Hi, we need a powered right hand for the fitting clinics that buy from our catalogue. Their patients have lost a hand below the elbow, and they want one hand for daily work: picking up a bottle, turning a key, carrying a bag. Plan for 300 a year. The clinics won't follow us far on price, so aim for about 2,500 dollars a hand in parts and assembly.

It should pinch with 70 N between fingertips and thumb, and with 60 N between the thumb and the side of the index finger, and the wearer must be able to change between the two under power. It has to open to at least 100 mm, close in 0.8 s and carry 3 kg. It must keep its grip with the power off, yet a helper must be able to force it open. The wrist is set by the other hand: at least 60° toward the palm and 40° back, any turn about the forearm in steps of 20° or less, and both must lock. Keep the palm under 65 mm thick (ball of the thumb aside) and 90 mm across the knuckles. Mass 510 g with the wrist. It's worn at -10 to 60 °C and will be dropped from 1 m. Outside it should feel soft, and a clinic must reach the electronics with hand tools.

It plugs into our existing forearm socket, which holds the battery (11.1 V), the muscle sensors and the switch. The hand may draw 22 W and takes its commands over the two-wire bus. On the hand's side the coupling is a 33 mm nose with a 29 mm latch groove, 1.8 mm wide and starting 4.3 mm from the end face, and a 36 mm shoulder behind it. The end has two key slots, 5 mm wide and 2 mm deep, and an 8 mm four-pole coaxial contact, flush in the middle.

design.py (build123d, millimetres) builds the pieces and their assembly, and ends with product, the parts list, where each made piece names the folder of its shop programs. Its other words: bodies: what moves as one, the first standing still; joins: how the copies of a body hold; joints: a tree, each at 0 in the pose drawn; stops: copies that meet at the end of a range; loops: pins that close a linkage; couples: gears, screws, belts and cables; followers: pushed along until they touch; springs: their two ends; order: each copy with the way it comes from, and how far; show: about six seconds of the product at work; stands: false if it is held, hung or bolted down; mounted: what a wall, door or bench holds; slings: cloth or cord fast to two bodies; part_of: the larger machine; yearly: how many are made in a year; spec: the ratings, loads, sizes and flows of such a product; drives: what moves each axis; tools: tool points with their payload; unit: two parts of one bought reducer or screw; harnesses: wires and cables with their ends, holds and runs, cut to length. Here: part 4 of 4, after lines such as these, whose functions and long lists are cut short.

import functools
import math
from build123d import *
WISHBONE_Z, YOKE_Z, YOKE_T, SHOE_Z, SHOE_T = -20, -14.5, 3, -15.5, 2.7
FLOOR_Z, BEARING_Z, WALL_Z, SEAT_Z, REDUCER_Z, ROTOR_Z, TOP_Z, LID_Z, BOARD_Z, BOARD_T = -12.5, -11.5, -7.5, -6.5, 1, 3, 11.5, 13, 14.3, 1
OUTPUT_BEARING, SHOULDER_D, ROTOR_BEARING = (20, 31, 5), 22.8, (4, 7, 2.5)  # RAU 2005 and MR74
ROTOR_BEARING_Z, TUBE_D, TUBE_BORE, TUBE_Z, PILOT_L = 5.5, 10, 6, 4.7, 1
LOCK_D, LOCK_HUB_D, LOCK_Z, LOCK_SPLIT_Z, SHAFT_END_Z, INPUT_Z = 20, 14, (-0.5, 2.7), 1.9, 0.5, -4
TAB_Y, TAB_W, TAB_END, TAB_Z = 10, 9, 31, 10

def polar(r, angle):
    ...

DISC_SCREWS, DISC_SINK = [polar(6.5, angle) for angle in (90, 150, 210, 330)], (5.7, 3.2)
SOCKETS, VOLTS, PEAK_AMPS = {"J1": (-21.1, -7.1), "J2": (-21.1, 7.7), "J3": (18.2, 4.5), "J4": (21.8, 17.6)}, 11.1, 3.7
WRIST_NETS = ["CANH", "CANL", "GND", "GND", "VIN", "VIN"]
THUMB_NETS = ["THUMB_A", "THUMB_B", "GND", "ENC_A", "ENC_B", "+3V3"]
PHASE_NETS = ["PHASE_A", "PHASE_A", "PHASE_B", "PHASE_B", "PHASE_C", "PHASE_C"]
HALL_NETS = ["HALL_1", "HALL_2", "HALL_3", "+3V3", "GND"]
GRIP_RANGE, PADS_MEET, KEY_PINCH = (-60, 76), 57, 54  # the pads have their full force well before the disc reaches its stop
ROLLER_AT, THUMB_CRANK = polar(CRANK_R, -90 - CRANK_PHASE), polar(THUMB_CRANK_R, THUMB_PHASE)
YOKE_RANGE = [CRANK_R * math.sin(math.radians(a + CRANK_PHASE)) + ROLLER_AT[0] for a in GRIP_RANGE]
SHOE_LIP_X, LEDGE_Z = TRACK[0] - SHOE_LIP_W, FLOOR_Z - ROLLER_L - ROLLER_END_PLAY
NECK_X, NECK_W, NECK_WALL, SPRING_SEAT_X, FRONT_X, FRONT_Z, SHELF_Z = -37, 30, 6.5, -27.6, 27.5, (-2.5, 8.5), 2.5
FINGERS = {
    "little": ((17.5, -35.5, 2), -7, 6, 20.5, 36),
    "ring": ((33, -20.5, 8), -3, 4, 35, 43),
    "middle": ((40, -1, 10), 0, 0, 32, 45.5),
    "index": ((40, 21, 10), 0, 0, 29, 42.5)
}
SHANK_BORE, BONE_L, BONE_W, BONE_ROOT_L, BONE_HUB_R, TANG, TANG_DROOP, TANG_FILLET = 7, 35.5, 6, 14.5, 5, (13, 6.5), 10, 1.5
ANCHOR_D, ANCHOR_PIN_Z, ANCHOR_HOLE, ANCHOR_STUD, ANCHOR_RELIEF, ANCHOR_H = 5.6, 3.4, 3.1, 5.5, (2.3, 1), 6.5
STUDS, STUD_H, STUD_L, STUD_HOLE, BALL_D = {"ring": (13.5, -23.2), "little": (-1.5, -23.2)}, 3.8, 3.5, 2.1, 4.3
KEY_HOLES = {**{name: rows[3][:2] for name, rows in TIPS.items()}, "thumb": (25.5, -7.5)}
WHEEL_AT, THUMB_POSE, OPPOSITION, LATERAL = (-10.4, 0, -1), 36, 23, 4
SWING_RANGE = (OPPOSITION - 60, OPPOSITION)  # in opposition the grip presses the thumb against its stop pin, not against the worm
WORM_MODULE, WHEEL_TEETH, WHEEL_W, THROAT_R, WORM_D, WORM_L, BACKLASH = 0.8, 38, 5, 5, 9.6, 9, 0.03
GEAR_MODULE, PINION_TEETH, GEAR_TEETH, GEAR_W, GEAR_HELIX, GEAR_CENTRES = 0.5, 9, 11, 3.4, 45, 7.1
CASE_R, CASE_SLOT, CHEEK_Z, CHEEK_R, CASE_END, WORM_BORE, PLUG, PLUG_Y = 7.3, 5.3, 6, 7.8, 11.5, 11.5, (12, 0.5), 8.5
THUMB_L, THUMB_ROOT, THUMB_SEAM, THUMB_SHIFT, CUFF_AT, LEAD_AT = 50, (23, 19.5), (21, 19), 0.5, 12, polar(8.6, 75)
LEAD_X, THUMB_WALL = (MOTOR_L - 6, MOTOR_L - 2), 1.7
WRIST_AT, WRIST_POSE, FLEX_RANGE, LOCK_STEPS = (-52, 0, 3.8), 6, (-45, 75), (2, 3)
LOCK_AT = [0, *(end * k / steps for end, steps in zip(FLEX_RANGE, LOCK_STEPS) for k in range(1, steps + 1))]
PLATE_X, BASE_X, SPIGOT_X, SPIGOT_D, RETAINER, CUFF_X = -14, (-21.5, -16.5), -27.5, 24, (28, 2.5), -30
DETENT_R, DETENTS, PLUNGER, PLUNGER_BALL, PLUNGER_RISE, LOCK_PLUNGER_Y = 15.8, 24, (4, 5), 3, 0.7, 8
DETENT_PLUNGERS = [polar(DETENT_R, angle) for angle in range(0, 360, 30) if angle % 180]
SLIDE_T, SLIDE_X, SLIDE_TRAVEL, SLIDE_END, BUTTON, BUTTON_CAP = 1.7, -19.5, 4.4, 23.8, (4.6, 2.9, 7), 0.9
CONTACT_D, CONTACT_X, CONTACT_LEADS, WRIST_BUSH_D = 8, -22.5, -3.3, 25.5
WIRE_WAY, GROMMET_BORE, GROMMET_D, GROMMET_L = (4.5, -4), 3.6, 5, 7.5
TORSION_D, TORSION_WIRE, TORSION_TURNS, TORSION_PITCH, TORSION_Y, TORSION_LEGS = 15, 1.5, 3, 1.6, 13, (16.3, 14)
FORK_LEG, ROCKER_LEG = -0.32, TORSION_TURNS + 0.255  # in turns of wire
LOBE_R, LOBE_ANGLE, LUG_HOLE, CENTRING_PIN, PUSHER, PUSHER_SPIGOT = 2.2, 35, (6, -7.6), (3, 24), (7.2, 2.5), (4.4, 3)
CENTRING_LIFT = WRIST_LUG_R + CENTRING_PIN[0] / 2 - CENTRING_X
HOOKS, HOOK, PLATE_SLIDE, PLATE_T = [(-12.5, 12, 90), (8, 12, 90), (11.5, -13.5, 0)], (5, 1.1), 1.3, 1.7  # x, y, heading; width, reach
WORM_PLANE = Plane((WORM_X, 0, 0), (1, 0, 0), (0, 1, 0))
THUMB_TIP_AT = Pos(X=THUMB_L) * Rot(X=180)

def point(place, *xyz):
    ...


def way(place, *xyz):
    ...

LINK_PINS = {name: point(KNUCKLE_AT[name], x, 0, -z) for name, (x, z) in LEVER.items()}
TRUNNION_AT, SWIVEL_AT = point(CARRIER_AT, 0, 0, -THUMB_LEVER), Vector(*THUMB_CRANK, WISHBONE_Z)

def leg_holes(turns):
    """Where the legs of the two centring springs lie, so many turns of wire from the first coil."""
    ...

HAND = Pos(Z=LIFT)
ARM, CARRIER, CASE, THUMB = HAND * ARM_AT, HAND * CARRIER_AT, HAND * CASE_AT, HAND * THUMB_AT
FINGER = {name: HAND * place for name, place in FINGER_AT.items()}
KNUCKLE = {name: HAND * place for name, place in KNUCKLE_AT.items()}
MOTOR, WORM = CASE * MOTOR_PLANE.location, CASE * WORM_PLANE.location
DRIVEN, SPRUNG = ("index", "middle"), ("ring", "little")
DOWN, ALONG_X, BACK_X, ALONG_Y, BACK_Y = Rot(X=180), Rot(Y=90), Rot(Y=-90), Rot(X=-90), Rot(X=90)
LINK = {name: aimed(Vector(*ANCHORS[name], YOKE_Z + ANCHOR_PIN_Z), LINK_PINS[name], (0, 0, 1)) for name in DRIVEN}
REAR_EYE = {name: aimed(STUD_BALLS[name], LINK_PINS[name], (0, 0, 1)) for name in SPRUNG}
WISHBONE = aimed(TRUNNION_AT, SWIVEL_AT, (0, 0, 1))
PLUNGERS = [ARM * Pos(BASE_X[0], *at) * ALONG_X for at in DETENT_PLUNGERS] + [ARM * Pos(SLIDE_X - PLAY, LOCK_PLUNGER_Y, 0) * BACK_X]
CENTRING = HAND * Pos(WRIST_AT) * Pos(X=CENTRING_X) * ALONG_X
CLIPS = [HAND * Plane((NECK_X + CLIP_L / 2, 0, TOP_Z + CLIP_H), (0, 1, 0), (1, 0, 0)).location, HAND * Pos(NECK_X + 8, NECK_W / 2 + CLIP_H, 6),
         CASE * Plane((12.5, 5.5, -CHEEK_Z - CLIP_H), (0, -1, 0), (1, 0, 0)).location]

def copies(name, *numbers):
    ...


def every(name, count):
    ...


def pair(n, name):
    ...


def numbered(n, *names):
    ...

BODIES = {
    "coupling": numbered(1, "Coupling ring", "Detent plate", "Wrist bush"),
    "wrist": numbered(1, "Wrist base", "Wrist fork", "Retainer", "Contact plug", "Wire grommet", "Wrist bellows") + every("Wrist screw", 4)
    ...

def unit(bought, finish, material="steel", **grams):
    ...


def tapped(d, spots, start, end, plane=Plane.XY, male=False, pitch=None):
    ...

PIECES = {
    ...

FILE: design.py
    **unit("spring ball plunger 4 x 5, smooth, 6 N seated, 12 N pressed in", "stainless steel", "stainless steel", Plunger_body=0.25, Plunger_ball=0.1),
    **unit("coaxial contact plug 8 mm, 4 poles, 24 V 4 A, with leads", "gold", "brass", Contact_plug=2),
    **unit("diametric encoder magnet 4 x 1.5", "nickel", Encoder_magnet=0.15),
    **{name: {"bought": size, "material": "stainless steel", "finish": "stainless steel"} for name, size in {
        "Encoder screw": "ISO4762 M1.6x20", "Reducer screw": "ISO4762 M2.5x10", "Lid screw": "ISO4762 M2x8", "Shell screw": "ISO4762 M2x6",
        "Stud nut": "ISO4032 M2", "Fork screw": "ISO4762 M2.5x8", "Neck screw": "ISO7380 M3x10", "Shoe screw": "ISO7380 M2.5x5",
        "Pin screw": "ISO7380 M2.5x3", "Stub screw": "ISO7380 M2.5x4", "Guide screw": "ISO7380 M2.5x10", "Bracket screw": "ISO7380 M3x10",
        "Thumb screw": "ISO10642 M2x5", "Wrist screw": "ISO10642 M2.5x6", "Retainer screw": "ISO10642 M2.5x8", "Motor set screw": "ISO4026 M2x2.5",
        "Anchor nut": "ISO4032 M3", "Washer": "ISO7089 M2.5", "Shoe dowel": "ISO2338 3x5", "Neck dowel": "ISO2338 2x8", "Fork dowel": "ISO2338 2x6",
        "Bracket dowel": "ISO2338 2x8", "Stop pin": "ISO2338 3x12", "Short knuckle pin": "ISO2338 4x12"}.items()},
    **{name: {"bought": pin, "material": "stainless steel", "finish": "stainless steel"} for name, pin in {
        "Ball pin": "centre-grooved pin ISO 8742, 2 x 12", "Link pin": "hardened dowel pin ISO 8734, 3 x 10",
        "Anchor pin": "hardened dowel pin ISO 8734, 3 x 12", "Cross pin": "hardened dowel pin ISO 8734, 3 x 16",
        "Thumb hinge pin": "hardened dowel pin ISO 8734, 4 x 16", "Centring pin": "hardened dowel pin ISO 8734, 3 x 24"}.items()},
    "Roller pin": {"bought": "hardened dowel pin ISO 8734, 4 x 12, 60 HRC", "material": "bearing steel 100Cr6", "finish": "steel"},
    "Stub washer": {"bought": "large washer DIN 9021, 2.7 x 8 x 0.8", "material": "stainless steel", "finish": "stainless steel"},
    "Disc screw": {"bought": "ISO4762 M3x6", "finish": "blackened steel"},  # class 12.9: the four carry 15 N m by friction
    "Plate screw": {"bought": "ISO10642 M2x12", "finish": "blackened steel"},
}
PIECES["Reducer output"]["threads"] = tapped(3, DISC_SCREWS, SEAT_Z, -1.5)
PIECES["Ball stud"]["threads"] = tapped(2, [(0, 0)], -STUD_H, -STUD_H - STUD_L, male=True)
PIECES["Link anchor"]["threads"] = tapped(3, [(0, 0)], -ANCHOR_RELIEF[1], -ANCHOR_STUD, male=True)
PIECES["Worm plug"]["threads"] = tapped(PLUG[0], [(0, 0)], CASE_END - PLUG_Y, 0, male=True, pitch=PLUG[1])
PIECES["Thumb housing"]["threads"] = tapped(PLUG[0], [(0, 0)], CASE_END, PLUG_Y - 1, WORM_PLANE, pitch=PLUG[1])


def joint(name, kind, on, moves, place, axis, **more):
    return {"name": name, "type": kind, "on": on, "moves": moves, "at": place.position, "axis": way(place, *axis), **more}


def put(names, place=HAND, side=(0, 0, 1), travel=30, **more):
    return {"put": [names] if isinstance(names, str) else names, "from": way(place, *side), "travel": travel, **more}


def group(name, first, *steps):
    return {"group": name, "steps": [{"put": [first] if isinstance(first, str) else first}, *steps]}


def moulded_on(tip):
    return {"put": [tip], "in_place": "poured"}


def each(how, onto, *names):
    return [[name, onto, how] for name in names]


X, Y, Z, NOT_X, NOT_Y, NOT_Z = (1, 0, 0), (0, 1, 0), (0, 0, 1), (-1, 0, 0), (0, -1, 0), (0, 0, -1)
CORES = {name: f"{name.title()} finger core-1" for name in FINGERS}
PADS = {name: point(FINGER[name], FINGERS[name][4] + 30, 0, -33) for name in DRIVEN}

JOINS = [
    *each("press", "Chassis-1", "Thumb hinge pin-1", *every("Neck dowel", 2), *every("Fork dowel", 2), *every("Bracket dowel", 2)),
    ["Slip spring-1", "Backlock ring-1", "clamp"],
    *each("press", "Motor lid-1", *every("Rotor bearing outer ring", 2)),
    ["Main motor stator-1", "Motor lid-1", "glue"],
    *each("press", "Main motor rotor-1", *every("Rotor bearing inner ring", 2)),
    *each("press", "Drive disc-1", "Output bearing inner ring-1", "Roller pin-1"),
    ["Encoder screw-1", "Drive disc-1", "glue"],  # its plain shank, with the head home, cured before the disc goes in
    ["Encoder magnet-1", "Magnet cup-1", "glue"],
    ["Shoe dowel-1", "Cam shoe-1", "press"],
    *[[f"Anchor pin-{n}", f"Link anchor-{n}", "press"] for n in (1, 2)],
    *[join for n in (1, 2) for join in each("press", f"Finger bone-{n}", f"Link pin-{n}", *pair(n, "Pivot bush"))],
    *[join for n in (1, 2) for join in each("overmould", f"Finger link-{n}", f"Link bush-{n}", *pair(n, "Link thimble"), *pair(n, "Link cord"))],
    *[[CORES[name], f"Finger bone-{n}", "glue"] for n, name in enumerate(DRIVEN, 1)],
    *[[f"Finger tip-{n}", CORES[name], "overmould"] for n, name in enumerate(DRIVEN, 1)],
    *[[f"{name.title()} finger tip-1", CORES[name], "overmould"] for name in SPRUNG],
    *[[f"Ball pin-{n}", f"Link ball-{n}", "press"] for n in (1, 2)],
    *[join for n, name in enumerate(SPRUNG, 1) for join in each("glue", f"{name.title()} spring-1", f"Stud eye-{n}", f"Ball eye-{n}")],
    *each("press", "Outer bracket-1", *every("Short knuckle pin", 2)),
    *each("press", "Thumb carrier-1", "Worm segment-1", *copies("Pivot bush", 5, 6)),
    ["Cross pin-1", "Thumb link-1", "press"],
    ["Swivel ring-1", "Thumb link-1", "glue"],
    ["Swivel ball-1", "Drive disc-1", "press"],
    *each("press", "Thumb housing-1", "Inner swing bush-1", "Outer swing bush-1", "Worm bush-1", "Stop pin-1"),
    ["Cable clip-3", "Thumb housing-1", "glue"],
    *each("glue", "Chassis-1", *every("Cable clip", 2)),
    ["Helical gear-1", "Worm-1", "press"],
    ["Helical pinion-1", "Thumb motor shaft-1", "glue"],
    *each("overmould", "Thumb moulding-1", "Thumb tip-1", "Thumb skin-1"),
    ["Plate skin-1", "Back plate-1", "overmould"],
    *each("press", "Wrist rocker-1", *copies("Pivot bush", 7, 8)),
    ["Centring pin-1", "Centring pusher-1", "press"],
    *each("press", "Wrist fork-1", "Wire grommet-1", *every("Wrist pin", 2)),
    *each("glue", "Wrist base-1", "Contact plug-1", *every("Plunger body", len(PLUNGERS))),
    ["Wrist bush-1", "Coupling ring-1", "press"],
    *each("glue", "Lock slide-1", *every("Lock button", 2)),
    ["Wrist bellows-1", "Wrist base-1", "snap"],
    ["Wrist bellows-1", "Collar ring-1", "snap"],
    ["Collar ring-1", "Chassis-1", "glue"],
    *each("snap", "Back shell-1", "Hand cover-1", "Knuckle cover-1"),
    ["Cuff ring-1", "Thumb moulding-1", "snap"],
]

JOINTS = [
    # The lock holds both axes of the wrist; while it is out, ten plungers index the rotation with about 2.2 N m.
    joint(
        "wrist rotation", "hinge", "coupling", "wrist", ARM * Pos(X=BASE_X[0] - 3), X, after={"wrist lock": SLIDE_TRAVEL},
        holds_by=["Lock slide-1", "Detent plate-1"]
    ),
    joint(
        "wrist lock", "slide", "wrist", "lock slide", ARM * Pos(X=BASE_X[1]), Y, range=[0, SLIDE_TRAVEL],
        holds_by=[f"Plunger ball-{len(PLUNGERS)}", "Lock slide-1"]
    ),
    *[
        joint(f"detent {n}", "slide", "wrist", f"detent ball {n}", place * Pos(Z=PLUNGER_BALL / 2 - PLUNGER_RISE), Z, range=[0, PLUNGER_RISE])
        for n, place in enumerate(PLUNGERS, 1)
    ],
    joint(
        "wrist flexion", "hinge", "wrist", "palm", ARM, Y, range=FLEX_RANGE, after={"wrist lock": SLIDE_TRAVEL},
        holds_by=["Lock slide-1", "Wrist rocker-1"], flexes="Wrist bellows-1"
    ),
    joint("centring", "slide", "palm", "pusher", CENTRING, Z, range=[0, CENTRING_LIFT + 0.2]),
    joint("grip", "hinge", "palm", "disc", HAND * Pos(Z=BEARING_Z + 2), NOT_Z, range=GRIP_RANGE),
    joint("main rotor", "hinge", "palm", "rotor", HAND * Pos(Z=ROTOR_BEARING_Z + ROTOR_BEARING[2]), NOT_Z),
    joint("lock cam", "hinge", "palm", "lock cam", HAND * Pos(Z=SHAFT_END_Z), NOT_Z),
    joint("cam roller", "hinge", "disc", "roller", HAND * Pos(*ROLLER_AT, (LEDGE_Z + FLOOR_Z) / 2), Z),
    joint("yoke travel", "slide", "palm", "yoke", HAND * Pos(Z=YOKE_Z), NOT_X, range=YOKE_RANGE),
    *[joint(f"{name} knuckle", "hinge", "palm", f"{name} finger", KNUCKLE[name], Y) for name in DRIVEN + SPRUNG],
    *[joint(f"{name} link", "hinge", "yoke", f"{name} link", LINK[name], Y) for name in DRIVEN],
    *[joint(f"{name} link", "ball", "yoke", f"{name} link", REAR_EYE[name], X) for name in SPRUNG],
    joint("thumb closing", "hinge", "palm", "thumb carrier", CARRIER, NOT_Y),
    joint("trunnion", "hinge", "thumb carrier", "trunnion", WISHBONE, Z),
    joint("thumb link", "hinge", "trunnion", "thumb link", WISHBONE, Y),
    joint("thumb position", "hinge", "thumb carrier", "thumb", CASE, NOT_Z, range=SWING_RANGE),
    joint("worm", "hinge", "thumb", "worm", WORM, Z),
    joint("thumb rotor", "hinge", "thumb", "thumb rotor", MOTOR, Z),
]

LOOPS = [
    {"between": ["yoke", "roller"], "type": "slot", "at": point(HAND, *ROLLER_AT, (LEDGE_Z + FLOOR_Z) / 2), "axis": Z, "along": Y},
    *[{"between": [f"{name} link", f"{name} finger"], "at": point(HAND, LINK_PINS[name]), "axis": Y} for name in DRIVEN],
    *[
        {"between": [f"{name} link", f"{name} finger"], "type": "ball", "at": point(HAND, LINK_PINS[name]), "axis": way(KNUCKLE[name], *Y)}
        for name in SPRUNG
    ],
    {"between": ["thumb link", "disc"], "type": "ball", "at": point(HAND, SWIVEL_AT), "axis": Z},
]

ORDER = [
    {"put": ["Chassis-1"]},
    group(
        "disc", "Drive disc-1", put(numbered(1, "Output bearing outer ring", "Output bearing inner ring")),
        put(["Roller pin-1", "Encoder screw-1"], side=NOT_Z)
    ),
    put("@disc"),
    put(numbered(1, "Reducer housing", "Reducer input", "Reducer output")),
    put(every("Reducer screw", 4)),
    {"put": ["Slip spring-1"], "path": [(0, -3, 0), (0, 0, 30)]},
    put(numbered(1, "Backlock ring", "Backlock driver", "Backlock cam")),
    put(every("Disc screw", 4), side=NOT_Z),
    group(
        "motor",
        "Motor lid-1",
        *[put(numbered(n, "Rotor bearing outer ring", "Rotor bearing inner ring")) for n in (1, 2)],
        put(numbered(1, "Main motor stator", "Main motor rotor"), side=NOT_Z)
    ),
    put("@motor"),
    group("encoder", "Magnet cup-1", put("Encoder magnet-1")),
    put("@encoder"),
    put(every("Fork dowel", 2), side=X),
    put("Knuckle fork-1", side=X),
    put(every("Fork screw", 3), side=X),
    # Bush and thimbles stand on the mould's pins while the cords are wound and knotted.
    *[
        group(
            f"{name} link", [f"Link bush-{n}", *pair(n, "Link thimble")], {"put": pair(n, "Link cord"), "in_place": "wound"},
            moulded_on(f"Finger link-{n}")
        )
        for n, name in enumerate(DRIVEN, 1)
    ],
    *[
        group(
            f"{name} link",
            numbered(n, "Stud eye", "Ball stud"),
            put(f"{name.title()} spring-1", REAR_EYE[name], X),
            put(numbered(n, "Ball eye", "Link ball"), REAR_EYE[name], X)
        )
        for n, name in enumerate(SPRUNG, 1)
    ],
    group("shoe", "Cam shoe-1", put("Shoe dowel-1", side=NOT_Z)),
    group(
        "yoke", "Yoke-1", put("@shoe"), put(copies("Washer", 4, 5), side=NOT_Z), put(every("Shoe screw", 2), side=NOT_Z),
        put(every("Link anchor", 2)), put(every("Anchor nut", 2), side=NOT_Z), put("@index link"), put("@middle link"),
        put("Anchor pin-1", side=Y), put("Anchor pin-2", side=NOT_Y), put("@ring link"), put("@little link"),
        put(every("Stud nut", 2), side=NOT_Z)
    ),
    put(["Cam roller-1", *every("Guide bush", 3)], side=NOT_Z),
    put("@yoke", side=NOT_Z),
    put(every("Washer", 3), side=NOT_Z),
    put(every("Guide screw", 3), side=NOT_Z),
    *[step for n, name, side in ((2, "middle", NOT_Y), (1, "index", Y)) for step in (
        group(f"{name} tip", CORES[name], moulded_on(f"Finger tip-{n}")),
        group(
            f"{name} finger", f"Finger bone-{n}", put(f"Pivot bush-{2 * n - 1}", side=NOT_Y), put(f"Pivot bush-{2 * n}", side=Y),
            put(f"@{name} tip", FINGER[name] * Rot(Y=TANG_DROOP), X)
        ),
        put(f"@{name} finger", side=(1, 0, 0.7), travel=50), put(f"Link pin-{n}", side=side, travel=14))],
    put("Knuckle pin-1", side=Y, travel=40),
    put("Pin screw-1", side=Y), put("Pin screw-2", side=NOT_Y),
    *[group(f"{name} finger", CORES[name], moulded_on(f"{name.title()} finger tip-1")) for name in SPRUNG],
    group("bracket", "Outer bracket-1", put("@ring finger", KNUCKLE["ring"], X, 50), put("Short knuckle pin-1", KNUCKLE["ring"], Y)),
    put(every("Bracket dowel", 2)),
    put("@bracket"),
    put(every("Bracket screw", 2)),
    put("Ball pin-1", KNUCKLE["ring"], NOT_Y),
    put("@little finger", travel=50),
    put(numbered(2, "Short knuckle pin", "Ball pin"), KNUCKLE["little"], NOT_Y),
    group("worm", "Worm-1", put("Helical gear-1", WORM, NOT_Z)),
    group("thumb motor", numbered(1, "Thumb motor", "Thumb motor shaft"), put("Helical pinion-1", MOTOR, NOT_Z)),
    group("carrier", "Thumb carrier-1", put("Pivot bush-5", CARRIER, NOT_Y), put("Pivot bush-6", CARRIER, Y)),
    group("wishbone", "Thumb link-1", put(numbered(1, "Swivel ring", "Swivel ball"))),
    group("thumb cover", "Thumb moulding-1", moulded_on("Thumb tip-1"), moulded_on("Thumb skin-1")),
    group(
        "thumb",
        "Thumb housing-1",
        put("Inner swing bush-1", CASE),
        put("Outer swing bush-1", CASE, NOT_Z),
        put("Worm bush-1", WORM),
        put("@worm", WORM),
        put("Worm plug-1", WORM),
        put("@thumb motor", MOTOR, lead=math.pi * GEAR_MODULE * PINION_TEETH / math.sin(math.radians(GEAR_HELIX)), at=MOTOR.position),
        put("Motor set screw-1", MOTOR, NOT_Y),
        put("Worm segment-1", CASE, NOT_X),
        put("@carrier", CASE),
        put("Stub washer-1", CASE, NOT_Z),
        put("Stub screw-1", CASE, NOT_Z),
        put("Stop pin-1", CASE, NOT_Z),
        put("@thumb cover", MOTOR, travel=50),
        put("Thumb screw-1", MOTOR, NOT_Y)
    ),
    put("@thumb", CARRIER, NOT_X, 50),
    put("Thumb hinge pin-1", CARRIER, Y),
    put("Trunnion-1", side=NOT_Z, travel=12),
    {"put": ["@wishbone"], "path": [(0, 0, -5.5), way(WISHBONE, 10, 0, 0), (0, 0, -4), (0, -60, 0)]},
    put("Cross pin-1", WISHBONE, NOT_Y),
    put(every("Neck dowel", 2), side=NOT_X),
    *[put(f"Cable clip-{n}", place, Y, 10) for n, place in enumerate(CLIPS, 1)],
    put(numbered(1, "Collar ring", "Pusher spring"), side=NOT_X),
    put("Centring pusher-1", side=NOT_X),
    group("rocker", "Wrist rocker-1", put("Pivot bush-7", side=NOT_Y), put("Pivot bush-8", side=Y)),
    put("@rocker", side=NOT_X),
    put(every("Neck screw", 4), side=NOT_X),
    put("Centring pin-1", side=Y),
    group("coupling", "Coupling ring-1", put("Wrist bush-1", ARM, NOT_X), put("Detent plate-1", ARM, X)),
    group("fork", "Wrist fork-1", put("Wire grommet-1", ARM, NOT_X)),
    group("lock", "Lock slide-1", put("Lock button-1", side=NOT_Y), put("Lock button-2", side=Y)),
    group(
        "wrist",
        "Wrist base-1",
        *[put(numbered(n, "Plunger body", "Plunger ball"), ARM, NOT_X) for n, _ in enumerate(PLUNGERS, 1)],
        put("Contact plug-1", ARM, NOT_X),
        put("@lock", ARM, X),
        put("@fork", ARM, X),
        put(every("Wrist screw", 4), ARM, X),
        put("@coupling", ARM, NOT_X),
        put("Retainer-1", ARM, NOT_X),
        put(every("Retainer screw", 6), ARM, NOT_X),
        put(every("Centring spring", 2), ARM, X)
    ),
    put("@wrist", side=NOT_X, travel=40),
    put("Wrist pin-1", side=NOT_Y), put("Wrist pin-2", side=Y),
    put("Hand board-1"),
    put(every("Lid screw", 3)),
    put("Palm shell-1", side=NOT_Z),
    put(copies("Shell screw", 2, 3), side=NOT_Z),
    put("Back shell-1"),
    put("Shell screw-1"),
    # The three soft covers are stretched and rolled on, not pushed on straight
    put("Wrist bellows-1", ARM, NOT_X, 60),
    put("Hand cover-1", side=NOT_X, travel=140),
    put("Knuckle cover-1", side=(1, 0, -0.7), travel=140),
    {"put": ["Cuff ring-1"], "path": [way(THUMB, THUMB_L - CUFF_AT + 5, 0, 0), way(THUMB * THUMB_TIP_AT * Rot(Y=19), 45, 0, 0)]},
    group("plate", "Back plate-1", moulded_on("Plate skin-1")),
    {"put": ["@plate"], "path": [(-PLATE_SLIDE, -PLATE_SLIDE, 0), (0, 0, 30)]},
    put("Plate screw-1"),
]


def clipped(n):
    return {"by": f"Cable clip-{n}", "at": CLIPS[n - 1].position, "along": way(CLIPS[n - 1], *Z)}


def leads(copy, place, at, out, row, **more):
    return {"on": copy, "by": "lead", "at": point(place, *at), "out": way(place, *out), "row": way(place, *row), **more}


def harness(name, socket, unit_end, holds, run, wires, **plug):
    return {
        "name": name,
        "after": "Lid screw-3",
        "ends": {"board": {"board": "Hand board-1", "ref": socket, **plug}, "unit": unit_end},
        "holds": holds,
        "runs": [run],
        "wires": [[net, f"board.{n}", f"unit.{n}", size, amps] for n, (net, size, amps) in enumerate(wires, 1)]
    }


def cores(gauge, *colours):
    return [f"AWG{gauge} flex {colour}" for colour in colours]


def six_round(place, r):
    return {str(k + 1): point(place, *polar(r, 60 * k)) for k in range(6)}


# The leads of the contact plug and the thumb motor are threaded first, and then get their housings.
# The currents are those of the hardest grip, which lasts under a second.
HARNESSES = [
    harness(
        "Wrist",
        "J1",
        leads("Contact plug-1", ARM, (CONTACT_X, 0, CONTACT_LEADS), X, Y, pins=six_round(ARM * Pos(CONTACT_X, 0, CONTACT_LEADS) * ALONG_X, 0.75)),
        {"neck": clipped(1)},
        ["board", 13, "neck", 47, point(HAND, -42, 0, 12), point(HAND, -50, 0, 7.5), point(ARM, PLATE_X + 3, 0, WIRE_WAY[1] + 0.5), "unit"],
        zip(WRIST_NETS, cores(30, "yellow", "green") + cores(28, "black", "black", "red", "red"), (0.05, 0.05, 0.9, 0.9, 0.9, 0.9)),
        fitted_in_place=True
    ),
    harness(
        "Thumb",
        "J2",
        leads("Thumb motor-1", MOTOR, (*LEAD_AT, LEAD_X[0]), NOT_Z, X, pins=six_round(MOTOR * Pos(*LEAD_AT, LEAD_X[0]), 0.7)),
        {"neck": clipped(2), "thumb": clipped(3)},
        [
            "board", 20, point(HAND, -30, 13, 15), "neck", 48, point(HAND, -31, 23, -2), point(HAND, -31, 35, -4), "thumb", 58,
            point(CASE, 20, 3.5, -8.6), point(MOTOR, LEAD_AT[0], LEAD_AT[1] + 0.5, -1), "unit"
        ],
        zip(THUMB_NETS, cores(32, "brown", "blue", "black", "grey", "violet", "red"), (0.3, 0.3, 0.02, 0.01, 0.01, 0.02)),
        fitted_in_place=True
    ),
    harness(
        "Main motor",
        "J3",
        leads("Main motor stator-1", HAND, (TAB_END - 1.2, TAB_Y - 1.5, TOP_Z), Z, Y, pitch=1),
        {},
        ["board", 11, "unit"],
        zip(PHASE_NETS, cores(26, "red", "red", "black", "black", "white", "white"), [PEAK_AMPS / 2] * 6)
    ),
    harness(
        "Hall sensors",
        "J4",
        leads("Main motor stator-1", HAND, (TAB_END - 2.2, TAB_Y + 3.6, TOP_Z), Z, X, pitch=0.7),
        {},
        ["board", 10, "unit"],
        zip(HALL_NETS, cores(32, "yellow", "violet", "grey", "green", "blue"), [0.02] * 5)
    ),
]

product = {
    "name": "Powered prosthetic robot hand",
    "yearly": 300,
    "pieces": PIECES,
    "bodies": BODIES,
    "joins": JOINS,
    "joints": JOINTS,
    "loops": LOOPS,
    "stops": [*[{"joint": "wrist flexion", "at": at, "between": ["Wrist rocker-1", "Wrist fork-1"]} for at in FLEX_RANGE],
              *[{"joint": "wrist lock", "at": at, "between": ["Lock slide-1", "Wrist fork-1"]} for at in (0, SLIDE_TRAVEL)],
              *[{"joint": "thumb position", "at": at, "between": ["Stop pin-1", "Worm segment-1"]} for at in SWING_RANGE],
              *[{"joint": "grip", "at": at, "between": ["Drive disc-1", "Yoke-1"]} for at in GRIP_RANGE]],
    "couples": [{"follows": "lock cam", "drive": "grip", "ratio": -100, "between": ["Reducer input-1", "Reducer output-1"], "unit": True},
                {"follows": "main rotor", "drive": "lock cam", "ratio": 1, "between": ["Backlock driver-1", "Backlock cam-1"]},
                {"follows": "worm", "drive": "thumb position", "ratio": -WHEEL_TEETH, "between": ["Worm-1", "Worm segment-1"]},
                {"follows": "thumb rotor", "drive": "worm", "ratio": GEAR_TEETH / PINION_TEETH, "between": ["Helical pinion-1", "Helical gear-1"]}],
    "followers": [
        {"joint": f"detent {n}", "between": [f"Plunger ball-{n}", track], "toward": -1}
        for n, track in enumerate(["Detent plate-1"] * len(DETENT_PLUNGERS) + ["Lock slide-1"], 1)
    ] + [{"joint": "centring", "between": ["Centring pin-1", "Wrist fork-1"], "toward": -1}],
    "springs": [
        {
            "copy": f"Centring spring-{n}",
            "from": ["wrist", point(ARM, -TORSION_LEGS[0], *a)],
            "to": ["palm", point(HAND * Pos(WRIST_AT), TORSION_LEGS[1], *b)]
        }
        for n, (a, b) in enumerate(zip(leg_holes(FORK_LEG), leg_holes(ROCKER_LEG)), 1)
    ] + [{"copy": "Pusher spring-1", "from": ["pusher", point(CENTRING, 0, 0, PUSHER[1])], "to": ["palm", point(HAND, SPRING_SEAT_X, 0, WRIST_AT[2])]}],
    "slings": [["Knuckle cover-1", "middle finger", "little finger"], ["Hand cover-1", "palm", "thumb"]],
    # Grip: 65 mN m x 100 x 0.7, and 105 mN m at 3.7 A for the moment of gripping; 3,750 rpm unloaded.
    # The current limit follows the disc's angle and keeps the pads at 70 N: 7.3 N m at half stroke, 3.8 as they meet, 2 at the stop.
    # Thumb: 50 mN m x 11 / 9 x 38 x 0.28, and twice that at the bridge's limit; 690 rpm unloaded. Its sleeve takes up to 0.3 N m.
    # Neither has a brake: the backlock and the self-locking worm hold without current
    "drives": [{"joint": "grip", "by": ["Main motor stator-1", "Main motor rotor-1"], "rated": 4.5, "peak": 7.3, "speed": 225, "brake": True},
               {"joint": "thumb position", "by": ["Thumb motor-1", "Thumb motor shaft-1"], "rated": 0.65, "peak": 1.3, "speed": 89, "brake": True}],
    "tools": [{"on": "Finger tip-1", "at": PADS["index"], "payload_kg": 3}],
    # VIN: 11.1 V from the socket's battery through the contact plug, 1.8 A at most, fused at 2 A; the socket's button switches it off.
    # +3V3: 60 mA from U7, for the controller, the bus, the disc's angle sensor, the Hall sensors (J4) and the thumb's encoder (J2).
    # Main motor: bridge U2 (8 A), chopped to 3.7 A at most, on two wires and 2 A pins for each phase, harness Main motor.
    # Thumb motor: bridge U3, 0.64 A at most, harness Thumb. Commands: CAN, clocked by the crystal Y1, harness Wrist.
    "harnesses": HARNESSES,
    "order": ORDER,
    "show": [
        {"move": {"grip": GRIP_RANGE[0], "thumb position": OPPOSITION}, "seconds": 0.8},
        {"move": {"grip": PADS_MEET}, "seconds": 0.9},
        {"move": {"grip": GRIP_RANGE[0]}, "seconds": 0.9},
        {"move": {"thumb position": -20, "wrist lock": SLIDE_TRAVEL}, "seconds": 0.8},
        {"move": {"wrist flexion": LOCK_AT[1], "wrist rotation": 60}, "seconds": 0.9},
        {"move": {"wrist flexion": LOCK_AT[3], "wrist rotation": 0}, "seconds": 0.9},
        {"move": {"wrist flexion": 0}, "seconds": 0.5},
        {"move": {"wrist lock": 0}, "seconds": 0.2},
        {"move": {"grip": KEY_PINCH, "thumb position": LATERAL}, "seconds": 0.9},
        {"move": {"grip": 0, "thumb position": 0}, "seconds": 0.6}
    ],
    "stands": False,
    "mounted": ["Coupling ring-1"],
    "part_of": "arm prosthesis",
    "spec": {
        "grams": 510,
        "volts": VOLTS,
        "watts": 22,
        "use": "worn on the forearm",
        "celsius": [-10, 60],
        "drop_mm": 1000,
        "work": [{"drive": "grip", "by": "motor", "out": "index knuckle", "travel": 42, "newtons": 5600, "rated": 2900},
                 {"drive": "grip", "by": "motor", "out": "thumb closing", "travel": 64, "newtons": 5900, "rated": 4400}],
        "loads": [
            # Opposition: the thumb's load is the reaction of the two fingers' as the pads meet.
            *[
                {"on": f"Finger tip-{n}", "newtons": 35, "way": way(FINGER[name], 0.4, 0, 0.9), "at": PADS[name]}
                for n, name in enumerate(DRIVEN, 1)
            ],
            {"on": "Thumb tip-1", "newtons": 70, "way": way(THUMB * THUMB_TIP_AT, -0.7, 0.5, 0.5), "at": point(THUMB * THUMB_TIP_AT, 33, -2, -13)},
            # Lateral pinch, and a push from the side on each outer finger
            {"on": "Thumb tip-1", "newtons": 60, "way": way(THUMB * THUMB_TIP_AT, -0.2, -0.6, 0.8), "at": point(THUMB * THUMB_TIP_AT, 30, 6, -13)},
            {"on": "Finger tip-1", "newtons": 60, "way": NOT_Y, "at": point(FINGER["index"], FINGERS["index"][4] + 31, 7.5, -25)},
            *[
                {"on": f"{name.title()} finger tip-1", "newtons": 20, "way": Y, "at": point(FINGER[name], FINGERS[name][4] + x, -7.5, z)}
                for name in SPRUNG for x, z in [KEY_HOLES[name]]
            ],
        ],
    },
}
